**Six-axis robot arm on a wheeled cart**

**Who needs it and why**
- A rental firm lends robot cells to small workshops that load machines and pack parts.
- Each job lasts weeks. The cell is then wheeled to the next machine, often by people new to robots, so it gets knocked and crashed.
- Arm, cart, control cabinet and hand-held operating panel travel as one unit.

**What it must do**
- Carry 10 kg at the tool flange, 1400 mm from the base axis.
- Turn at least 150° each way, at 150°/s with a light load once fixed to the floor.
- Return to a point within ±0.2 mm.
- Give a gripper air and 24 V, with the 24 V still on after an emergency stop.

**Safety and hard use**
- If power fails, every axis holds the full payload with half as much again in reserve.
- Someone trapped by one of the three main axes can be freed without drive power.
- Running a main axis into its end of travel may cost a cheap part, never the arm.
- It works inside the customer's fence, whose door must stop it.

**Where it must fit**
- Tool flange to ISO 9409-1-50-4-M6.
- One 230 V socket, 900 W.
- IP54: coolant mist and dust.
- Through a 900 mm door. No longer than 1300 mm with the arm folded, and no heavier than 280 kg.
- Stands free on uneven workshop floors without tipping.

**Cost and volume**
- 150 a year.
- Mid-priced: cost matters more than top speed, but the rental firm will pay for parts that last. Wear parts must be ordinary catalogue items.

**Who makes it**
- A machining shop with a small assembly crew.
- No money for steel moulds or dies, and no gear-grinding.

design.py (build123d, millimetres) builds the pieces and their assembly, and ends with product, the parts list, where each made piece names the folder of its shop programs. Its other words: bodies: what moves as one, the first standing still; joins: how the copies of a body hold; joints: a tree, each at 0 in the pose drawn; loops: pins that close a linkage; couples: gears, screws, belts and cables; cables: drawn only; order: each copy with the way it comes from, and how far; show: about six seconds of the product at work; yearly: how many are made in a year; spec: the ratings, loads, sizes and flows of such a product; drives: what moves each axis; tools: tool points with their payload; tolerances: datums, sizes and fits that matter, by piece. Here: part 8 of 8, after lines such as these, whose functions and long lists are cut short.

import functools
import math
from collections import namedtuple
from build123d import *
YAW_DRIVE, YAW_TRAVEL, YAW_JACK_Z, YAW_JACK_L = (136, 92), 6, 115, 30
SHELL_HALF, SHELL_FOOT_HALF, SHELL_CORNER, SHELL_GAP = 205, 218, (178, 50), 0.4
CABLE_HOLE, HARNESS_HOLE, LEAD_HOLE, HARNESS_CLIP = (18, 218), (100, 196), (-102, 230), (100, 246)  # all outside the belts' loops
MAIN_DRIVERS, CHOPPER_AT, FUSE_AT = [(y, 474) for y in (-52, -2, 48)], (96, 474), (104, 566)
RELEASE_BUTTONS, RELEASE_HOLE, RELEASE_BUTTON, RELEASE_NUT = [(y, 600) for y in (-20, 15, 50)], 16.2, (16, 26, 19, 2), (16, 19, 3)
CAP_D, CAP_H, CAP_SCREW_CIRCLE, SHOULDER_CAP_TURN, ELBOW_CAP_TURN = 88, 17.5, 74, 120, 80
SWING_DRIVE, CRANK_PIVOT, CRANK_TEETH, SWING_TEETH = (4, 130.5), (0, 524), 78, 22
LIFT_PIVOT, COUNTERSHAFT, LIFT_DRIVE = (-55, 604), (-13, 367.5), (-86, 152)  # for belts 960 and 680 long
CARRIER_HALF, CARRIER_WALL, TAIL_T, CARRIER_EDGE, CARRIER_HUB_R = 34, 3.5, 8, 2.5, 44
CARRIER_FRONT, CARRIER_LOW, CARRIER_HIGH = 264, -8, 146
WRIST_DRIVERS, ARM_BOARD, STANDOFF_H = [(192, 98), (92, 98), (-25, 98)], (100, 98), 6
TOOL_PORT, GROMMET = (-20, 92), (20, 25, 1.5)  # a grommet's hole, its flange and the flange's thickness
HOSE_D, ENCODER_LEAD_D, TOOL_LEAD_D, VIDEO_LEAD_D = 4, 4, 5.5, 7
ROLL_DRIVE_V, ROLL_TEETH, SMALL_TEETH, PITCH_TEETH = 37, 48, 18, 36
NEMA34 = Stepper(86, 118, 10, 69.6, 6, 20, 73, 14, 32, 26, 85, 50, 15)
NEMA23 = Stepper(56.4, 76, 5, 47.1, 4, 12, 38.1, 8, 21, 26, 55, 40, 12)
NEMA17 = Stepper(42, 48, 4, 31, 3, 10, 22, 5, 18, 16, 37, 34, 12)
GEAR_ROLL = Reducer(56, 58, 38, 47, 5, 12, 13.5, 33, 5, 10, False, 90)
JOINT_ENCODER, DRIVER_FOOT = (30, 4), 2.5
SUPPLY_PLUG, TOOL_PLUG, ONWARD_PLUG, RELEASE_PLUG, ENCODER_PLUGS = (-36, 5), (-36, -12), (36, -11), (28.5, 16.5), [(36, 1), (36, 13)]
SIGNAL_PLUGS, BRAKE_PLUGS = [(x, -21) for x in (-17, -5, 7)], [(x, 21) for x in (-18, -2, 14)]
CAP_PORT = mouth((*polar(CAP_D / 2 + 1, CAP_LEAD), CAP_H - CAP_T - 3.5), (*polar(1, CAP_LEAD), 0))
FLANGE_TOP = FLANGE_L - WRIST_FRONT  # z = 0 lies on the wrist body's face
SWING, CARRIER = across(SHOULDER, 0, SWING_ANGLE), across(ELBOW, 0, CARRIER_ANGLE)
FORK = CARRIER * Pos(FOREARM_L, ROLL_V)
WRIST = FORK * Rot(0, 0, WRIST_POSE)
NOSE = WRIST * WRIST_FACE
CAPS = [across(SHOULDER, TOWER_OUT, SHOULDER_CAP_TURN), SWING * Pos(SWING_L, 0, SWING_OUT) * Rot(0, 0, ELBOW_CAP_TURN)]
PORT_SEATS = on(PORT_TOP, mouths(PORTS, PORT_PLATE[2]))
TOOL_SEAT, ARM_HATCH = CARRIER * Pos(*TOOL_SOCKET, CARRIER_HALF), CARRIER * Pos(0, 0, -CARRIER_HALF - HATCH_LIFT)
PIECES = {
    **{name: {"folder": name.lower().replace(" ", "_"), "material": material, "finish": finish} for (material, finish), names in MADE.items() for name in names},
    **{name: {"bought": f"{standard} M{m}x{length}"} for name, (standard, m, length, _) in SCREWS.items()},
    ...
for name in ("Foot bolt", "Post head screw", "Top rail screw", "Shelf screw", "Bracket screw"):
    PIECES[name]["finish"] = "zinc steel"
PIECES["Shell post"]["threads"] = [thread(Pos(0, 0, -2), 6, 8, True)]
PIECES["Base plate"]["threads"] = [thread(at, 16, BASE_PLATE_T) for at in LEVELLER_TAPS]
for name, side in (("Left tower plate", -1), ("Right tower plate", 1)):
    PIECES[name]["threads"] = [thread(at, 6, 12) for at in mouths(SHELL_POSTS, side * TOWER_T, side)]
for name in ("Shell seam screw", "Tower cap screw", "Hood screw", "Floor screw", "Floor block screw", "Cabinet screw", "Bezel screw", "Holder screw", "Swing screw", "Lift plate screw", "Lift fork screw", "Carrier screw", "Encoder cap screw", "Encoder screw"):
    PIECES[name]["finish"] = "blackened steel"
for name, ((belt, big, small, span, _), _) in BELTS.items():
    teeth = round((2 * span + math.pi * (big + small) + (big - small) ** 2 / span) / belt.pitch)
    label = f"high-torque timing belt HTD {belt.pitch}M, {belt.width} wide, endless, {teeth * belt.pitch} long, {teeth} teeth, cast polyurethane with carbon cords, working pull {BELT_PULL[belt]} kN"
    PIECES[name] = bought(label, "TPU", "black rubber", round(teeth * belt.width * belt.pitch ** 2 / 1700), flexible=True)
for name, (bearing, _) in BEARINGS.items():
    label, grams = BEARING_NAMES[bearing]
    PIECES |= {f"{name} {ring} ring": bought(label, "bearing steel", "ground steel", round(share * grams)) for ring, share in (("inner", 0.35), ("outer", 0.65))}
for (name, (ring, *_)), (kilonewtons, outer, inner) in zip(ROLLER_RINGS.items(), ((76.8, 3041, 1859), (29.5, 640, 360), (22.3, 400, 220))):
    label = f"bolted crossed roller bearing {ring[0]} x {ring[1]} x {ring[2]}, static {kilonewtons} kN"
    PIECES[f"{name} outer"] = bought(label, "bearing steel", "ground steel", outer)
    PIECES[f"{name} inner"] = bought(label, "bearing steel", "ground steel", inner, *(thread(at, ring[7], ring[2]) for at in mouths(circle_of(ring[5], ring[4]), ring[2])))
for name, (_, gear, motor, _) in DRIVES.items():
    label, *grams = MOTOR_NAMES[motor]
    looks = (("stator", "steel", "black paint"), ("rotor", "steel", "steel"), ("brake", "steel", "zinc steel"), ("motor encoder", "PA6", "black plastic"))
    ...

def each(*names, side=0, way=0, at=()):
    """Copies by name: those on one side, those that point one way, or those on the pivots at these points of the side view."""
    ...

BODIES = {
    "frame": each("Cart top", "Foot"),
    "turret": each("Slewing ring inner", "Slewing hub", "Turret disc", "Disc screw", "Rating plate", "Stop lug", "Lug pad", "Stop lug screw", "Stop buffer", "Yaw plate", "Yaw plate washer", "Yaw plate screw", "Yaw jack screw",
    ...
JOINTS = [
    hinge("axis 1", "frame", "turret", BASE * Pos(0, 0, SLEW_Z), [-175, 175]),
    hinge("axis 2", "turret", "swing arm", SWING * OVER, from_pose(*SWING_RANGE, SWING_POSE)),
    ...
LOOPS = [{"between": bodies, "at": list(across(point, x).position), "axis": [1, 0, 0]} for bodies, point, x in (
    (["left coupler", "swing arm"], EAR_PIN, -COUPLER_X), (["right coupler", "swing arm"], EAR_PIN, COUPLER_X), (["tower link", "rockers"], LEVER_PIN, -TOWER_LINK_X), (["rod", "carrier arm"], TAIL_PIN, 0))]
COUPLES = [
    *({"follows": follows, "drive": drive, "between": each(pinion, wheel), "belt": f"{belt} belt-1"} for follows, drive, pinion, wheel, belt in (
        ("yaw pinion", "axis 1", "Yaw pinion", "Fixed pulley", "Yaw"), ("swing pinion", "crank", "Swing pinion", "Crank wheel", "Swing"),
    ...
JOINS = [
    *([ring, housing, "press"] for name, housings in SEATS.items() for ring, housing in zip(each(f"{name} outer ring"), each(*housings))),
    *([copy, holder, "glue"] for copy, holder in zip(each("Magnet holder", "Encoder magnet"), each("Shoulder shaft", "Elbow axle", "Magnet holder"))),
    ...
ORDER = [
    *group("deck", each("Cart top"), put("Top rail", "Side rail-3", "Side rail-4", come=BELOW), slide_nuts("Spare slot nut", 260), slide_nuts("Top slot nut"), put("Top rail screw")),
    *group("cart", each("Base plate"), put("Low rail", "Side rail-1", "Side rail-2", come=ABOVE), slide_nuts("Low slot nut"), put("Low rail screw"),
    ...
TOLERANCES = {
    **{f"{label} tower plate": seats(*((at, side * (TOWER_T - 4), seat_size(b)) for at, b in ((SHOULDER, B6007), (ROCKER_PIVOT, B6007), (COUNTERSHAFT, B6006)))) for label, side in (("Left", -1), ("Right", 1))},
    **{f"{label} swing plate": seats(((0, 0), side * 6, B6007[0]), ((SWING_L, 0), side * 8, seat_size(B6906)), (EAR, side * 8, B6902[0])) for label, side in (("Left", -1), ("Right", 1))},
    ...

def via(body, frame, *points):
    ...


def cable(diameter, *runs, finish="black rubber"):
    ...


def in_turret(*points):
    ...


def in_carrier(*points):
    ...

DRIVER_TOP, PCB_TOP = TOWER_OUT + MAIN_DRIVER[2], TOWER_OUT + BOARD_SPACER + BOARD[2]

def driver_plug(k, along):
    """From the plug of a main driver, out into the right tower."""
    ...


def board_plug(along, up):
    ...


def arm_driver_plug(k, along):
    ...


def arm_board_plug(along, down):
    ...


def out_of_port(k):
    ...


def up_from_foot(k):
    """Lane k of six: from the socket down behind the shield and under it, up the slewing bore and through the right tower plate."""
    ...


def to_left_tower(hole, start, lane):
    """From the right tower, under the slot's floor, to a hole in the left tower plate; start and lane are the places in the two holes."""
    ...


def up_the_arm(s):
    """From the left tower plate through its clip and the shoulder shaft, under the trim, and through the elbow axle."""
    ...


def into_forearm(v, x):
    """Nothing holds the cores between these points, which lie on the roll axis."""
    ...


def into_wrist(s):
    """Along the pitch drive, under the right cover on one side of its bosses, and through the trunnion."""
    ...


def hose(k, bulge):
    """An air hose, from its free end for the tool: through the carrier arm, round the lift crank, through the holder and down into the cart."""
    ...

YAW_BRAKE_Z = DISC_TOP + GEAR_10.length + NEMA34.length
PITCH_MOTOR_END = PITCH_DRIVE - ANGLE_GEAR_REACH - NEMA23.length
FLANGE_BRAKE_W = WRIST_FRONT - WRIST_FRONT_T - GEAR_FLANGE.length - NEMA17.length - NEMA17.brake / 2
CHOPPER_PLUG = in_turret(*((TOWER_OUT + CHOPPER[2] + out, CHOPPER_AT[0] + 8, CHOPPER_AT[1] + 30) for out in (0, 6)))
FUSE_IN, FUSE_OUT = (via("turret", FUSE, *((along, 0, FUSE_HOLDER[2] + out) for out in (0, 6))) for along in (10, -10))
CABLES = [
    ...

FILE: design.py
    cable(3, up_from_foot(4), in_turret((172, 76, 400), (166, 84, 540), (140, 10, 590)), board_plug(*SUPPLY_PLUG)[::-1]),
    cable(3, up_from_foot(5), in_turret((176, 80, 400), (172, 88, 540), (146, 30, 596)), via("turret", PORT_SEATS[1], (2, 0, -24), (2, 0, -12))),
    cable(6, driver_plug(2, 20), in_turret((176, 84, 498)), CHOPPER_PLUG[::-1]),
    *(cable(3, board_plug(RELEASE_PLUG[0], RELEASE_PLUG[1] + 5 * (1 - k)), in_turret((140, y + 22, z + 16 - 5 * k), (164, y + 3, z + 3), (SHELL_HALF - RELEASE_BUTTON[1], y, z))) for k, (y, z) in enumerate(RELEASE_BUTTONS)),
    cable(4, driver_plug(2, 38), in_turret((176, 80, 546), (140, 102, 574)), FUSE_IN[::-1]),
    *(cable(6, driver_plug(k, 36), in_turret((DRIVER_TOP + 26, MAIN_DRIVERS[k][0] + 35, MAIN_DRIVERS[k][1] + 30)), driver_plug(k + 1, 24)[::-1]) for k in (0, 1)),
    *(cable(3, driver_plug(k, 44), in_turret((DRIVER_TOP + 10, MAIN_DRIVERS[k][0] + 10, 541), (135, 25 + 10 * k, 564)), board_plug(*SIGNAL_PLUGS[k])[::-1]) for k in range(3)),
    cable(6, driver_plug(2, -30), in_turret((181, 59, 432), (180, 66, 400), (168, 84, 360), (YAW_DRIVE[0] + 2, YAW_DRIVE[1], 335), (*YAW_DRIVE, YAW_BRAKE_Z + NEMA34.brake + NEMA34.encoder_length))),
    cable(6, driver_plug(1, -30), in_turret((182, 8, 432), (185, 8, 400), (184, 4, 260), (166, SWING_DRIVE[0], 180), (166, SWING_DRIVE[0], SWING_DRIVE[1] + NEMA34.encoder / 2))),
    cable(6, driver_plug(0, -20), in_turret((183, -48, 448), (187, -56, 410), (176, -10, 270), (145, 9, 222)), to_left_tower(LEAD_HOLE, (-9, 0), (-4, 0)), in_turret((-112, -106, 222), (-150, -96, 212), (-166, LIFT_DRIVE[0], 192), (-166, LIFT_DRIVE[0], LIFT_DRIVE[1] + NEMA34.encoder / 2))),
    cable(4, board_plug(*BRAKE_PLUGS[2]), in_turret((150, 96, 590), (160, 100, 420), (170, YAW_DRIVE[1], 320), (170, YAW_DRIVE[1], YAW_BRAKE_Z + NEMA34.brake))),
    cable(4, board_plug(*BRAKE_PLUGS[1]), in_turret((150, -60, 590), (160, -82, 440), (160, -30, 230), (146, SWING_DRIVE[0], 190), (146, SWING_DRIVE[0], SWING_DRIVE[1] + NEMA34.brake_d / 2))),
    cable(4, board_plug(*BRAKE_PLUGS[0]), in_turret((140, -66, 600), (150, -86, 440), (152, -16, 236), (135, 12, 210)), to_left_tower(LEAD_HOLE, (-4, -8), (4, -2)), in_turret((-108, -96, 220), (-136, -88, 212), (-146, LIFT_DRIVE[0], LIFT_DRIVE[1] + NEMA34.brake_d / 2))),
    cable(4, FUSE_OUT, in_turret((134, 116, 520), (140, 116, 420), (150, 50, 330), (146, 18, 236)), to_left_tower(HARNESS_HOLE, (-2, 8), (-2.6, 0)), up_the_arm(-1), in_carrier((-18, 56, 12)), arm_driver_plug(2, -20)[::-1]),
    cable(4, board_plug(*ONWARD_PLUG), in_turret((146, 84, 545), (146, 76, 400), (146, 30, 270), (134, 19, 220)), to_left_tower(HARNESS_HOLE, (-2, 2), (2.6, 0)), up_the_arm(1), in_carrier((24, 70, 8), (52, 98, 6)), arm_board_plug(*SUPPLY_PLUG)[::-1]),
    *(cable(4, arm_driver_plug(k + 1, 26), in_carrier(((WRIST_DRIVERS[k][0] + WRIST_DRIVERS[k + 1][0]) / 2, 74, 10)), arm_driver_plug(k, -26)[::-1]) for k in (0, 1)),
    *(cable(3, arm_driver_plug(k, -8), in_carrier((u, 88, 9)), arm_board_plug(*SIGNAL_PLUGS[2 - k])[::-1]) for k, u in enumerate((150, 84, 30))),
    cable(4, arm_driver_plug(1, 8), in_carrier((88, 64, 12), (72, 46, 6), (82, ROLL_DRIVE_V, 0), (CARRIER_FRONT - GEAR_ROLL.length - NEMA23.length - NEMA23.brake - NEMA23.encoder_length, ROLL_DRIVE_V, 0))),
    cable(3, arm_board_plug(*BRAKE_PLUGS[1]), in_carrier((108, 76, 8), (116, 72, 2), (116, ROLL_DRIVE_V + NEMA23.brake_d / 2, 0))),
    cable(4, arm_driver_plug(0, 10), in_carrier((184, 70, 2), (158, 80, 0)), into_forearm(-5, -2), via("forearm", FORK, (PITCH_MOTOR_END - NEMA23.brake - NEMA23.encoder_length, -5, -2))),
    cable(3, arm_board_plug(*BRAKE_PLUGS[2]), in_carrier((150, 102, 0)), into_forearm(7, 0), via("forearm", FORK, (-310, 9, 6), (-302, 13, 14), (PITCH_MOTOR_END - NEMA23.brake, 14, 14))),
    cable(4, arm_driver_plug(2, 10), in_carrier((30, 112, -2), (150, 112, -2)), into_wrist(1), via("wrist", WRIST, (-2, 3, NEMA17.side / 2))),
    cable(3, arm_board_plug(*BRAKE_PLUGS[0]), in_carrier((116, 92, 8), (150, 95, 7)), into_wrist(-1), via("wrist", WRIST, (-6, -3, 24), (FLANGE_BRAKE_W + 10, -3, 23.5), (FLANGE_BRAKE_W, -3, NEMA17.brake_d / 2 - 0.2))),
    cable(3.5, via("turret", CAPS[0] * CAP_PORT, (0, 0, JOINT_ENCODER[0] / 2 - CAP_D / 2 - 1), (0, 0, -3), (0, 0, 8)), in_turret((120, 60, 392), (124, 76, 420), (124, 80, 560)), board_plug(*ENCODER_PLUGS[0])[::-1]),
    *(cable(4, board_plug(*plug), in_turret(bend), via("turret", port, (0, 0, -24), (0, 0, -12))) for plug, bend, port in zip((ENCODER_PLUGS[1], TOOL_PLUG), ((126, 20, 606), (126, 6, 590)), PORT_SEATS)),
    cable(ENCODER_LEAD_D, out_of_port(0),
          in_turret((120, -42, 758), (134, -110, 762), (151, -225, 765), (161, -265, 792), (156, -170, 815), (132, 30, 836), (87, 170, 844)),
          via("swing arm", CAPS[1] * CAP_PORT, (0, 0, 14), (0, 0, -3), (0, 0, JOINT_ENCODER[0] / 2 - CAP_D / 2 - 1))),
    cable(TOOL_LEAD_D, out_of_port(1),
          in_turret((138, -14, 760), (162, -74, 772), (211, -160, 773), (260, -190, 749), (250, -120, 723), (197, 30, 765), (122, 200, 883)), via("carrier arm", CARRIER * Pos(*TOOL_PORT), (0, 0, CARRIER_HALF + 14), (0, 0, CARRIER_HALF - 8)),
          in_carrier((8, 88, 6), (60, 84, 5), (150, 86, 6), (196, 96, 8)), via("carrier arm", TOOL_SEAT, (0, 0, -18), (0, 0, -12))),
    *(cable(HOSE_D, hose(k, bulge)) for k, bulge in enumerate((0, 8, 22, 40, 112, 140))),  # they go on in loose coils on the base plate
]

product = {
    "name": "Six-axis industrial robot arm on its cart",
    "yearly": 150,
    "pieces": PIECES,
    "bodies": BODIES,
    "joins": JOINS,
    "joints": JOINTS,
    "loops": LOOPS,
    "couples": COUPLES,
    # Least ratios, linkages included: 43, 131, 45, 26, 20 and 25. With 10 kg the worst held loads ask 3.1 and 3.0 N m of the motors of axes 2 and 3, losses included,
    # and 0.5 N m of axis 5. Steppers give these torques at low speed, and these speeds with little load; the controller plans each move within the motors' curves and the supply's 600 W.
    # The speed of axis 3 holds for the ratio of 98 in mid-field, where its motor turns at 1300 rpm, as those of axes 1 and 2 do at their speeds.
    # On the free-standing cart it keeps the tool under 2.5 m/s, or 105 degrees a second outstretched; for full speed the feet are anchored to the floor.
    # Without power the brakes hold 650 N m on axis 2, 227 on axis 3 and 15 on axis 6: at least 1.7 times the worst held loads
    "drives": [
        {"joint": "axis 1", "by": each("Yaw stator", "Yaw rotor"), "rated": 120, "peak": 160, "speed": 170, "brake": True},
        {"joint": "axis 2", "by": each("Swing stator", "Swing rotor"), "rated": 430, "peak": 560, "speed": 50, "brake": True},
        {"joint": "axis 3", "by": each("Lift stator", "Lift rotor"), "rated": 180, "peak": 220, "speed": 80, "brake": True, "with": "axis 2"},
        {"joint": "axis 4", "by": each("Roll stator", "Roll rotor"), "rated": 20, "peak": 28, "speed": 300, "brake": True},
        {"joint": "axis 5", "by": each("Pitch stator", "Pitch rotor"), "rated": 18, "peak": 24, "speed": 300, "brake": True},
        {"joint": "axis 6", "by": each("Flange stator", "Flange rotor"), "rated": 7, "peak": 10, "speed": 300, "brake": True},
    ],
    "tools": [{"on": "Tool flange-1", "at": list((NOSE * Pos(0, 0, FLANGE_TOP)).position), "payload_kg": 10}],
    "tolerances": TOLERANCES,
    "cables": CABLES,
    "order": ORDER,
    "show": [
        {"move": {"axis 1": 100, "axis 2": 25, "axis 3": 10, "axis 5": 15}, "seconds": 1.2},
        {"move": {"axis 2": 42, "axis 3": 0, "axis 5": 42, "axis 6": 90}, "seconds": 0.8},
        {"move": {"axis 1": 20, "axis 2": -10, "axis 3": 15, "axis 4": 90, "axis 5": 20}, "seconds": 1.3},
        {"move": {"axis 1": -85, "axis 2": 30, "axis 3": 25, "axis 4": 0, "axis 5": 5, "axis 6": -150}, "seconds": 1.4},
        {"move": {"axis 1": 0, "axis 2": 0, "axis 3": 0, "axis 5": 0, "axis 6": 0}, "seconds": 1.3},
    ],
    "spec": {"grams": 218000, "volts": 230, "watts": 900, "ip": 54, "mates": [["Tool flange-1", "PCD 50"]]},
}
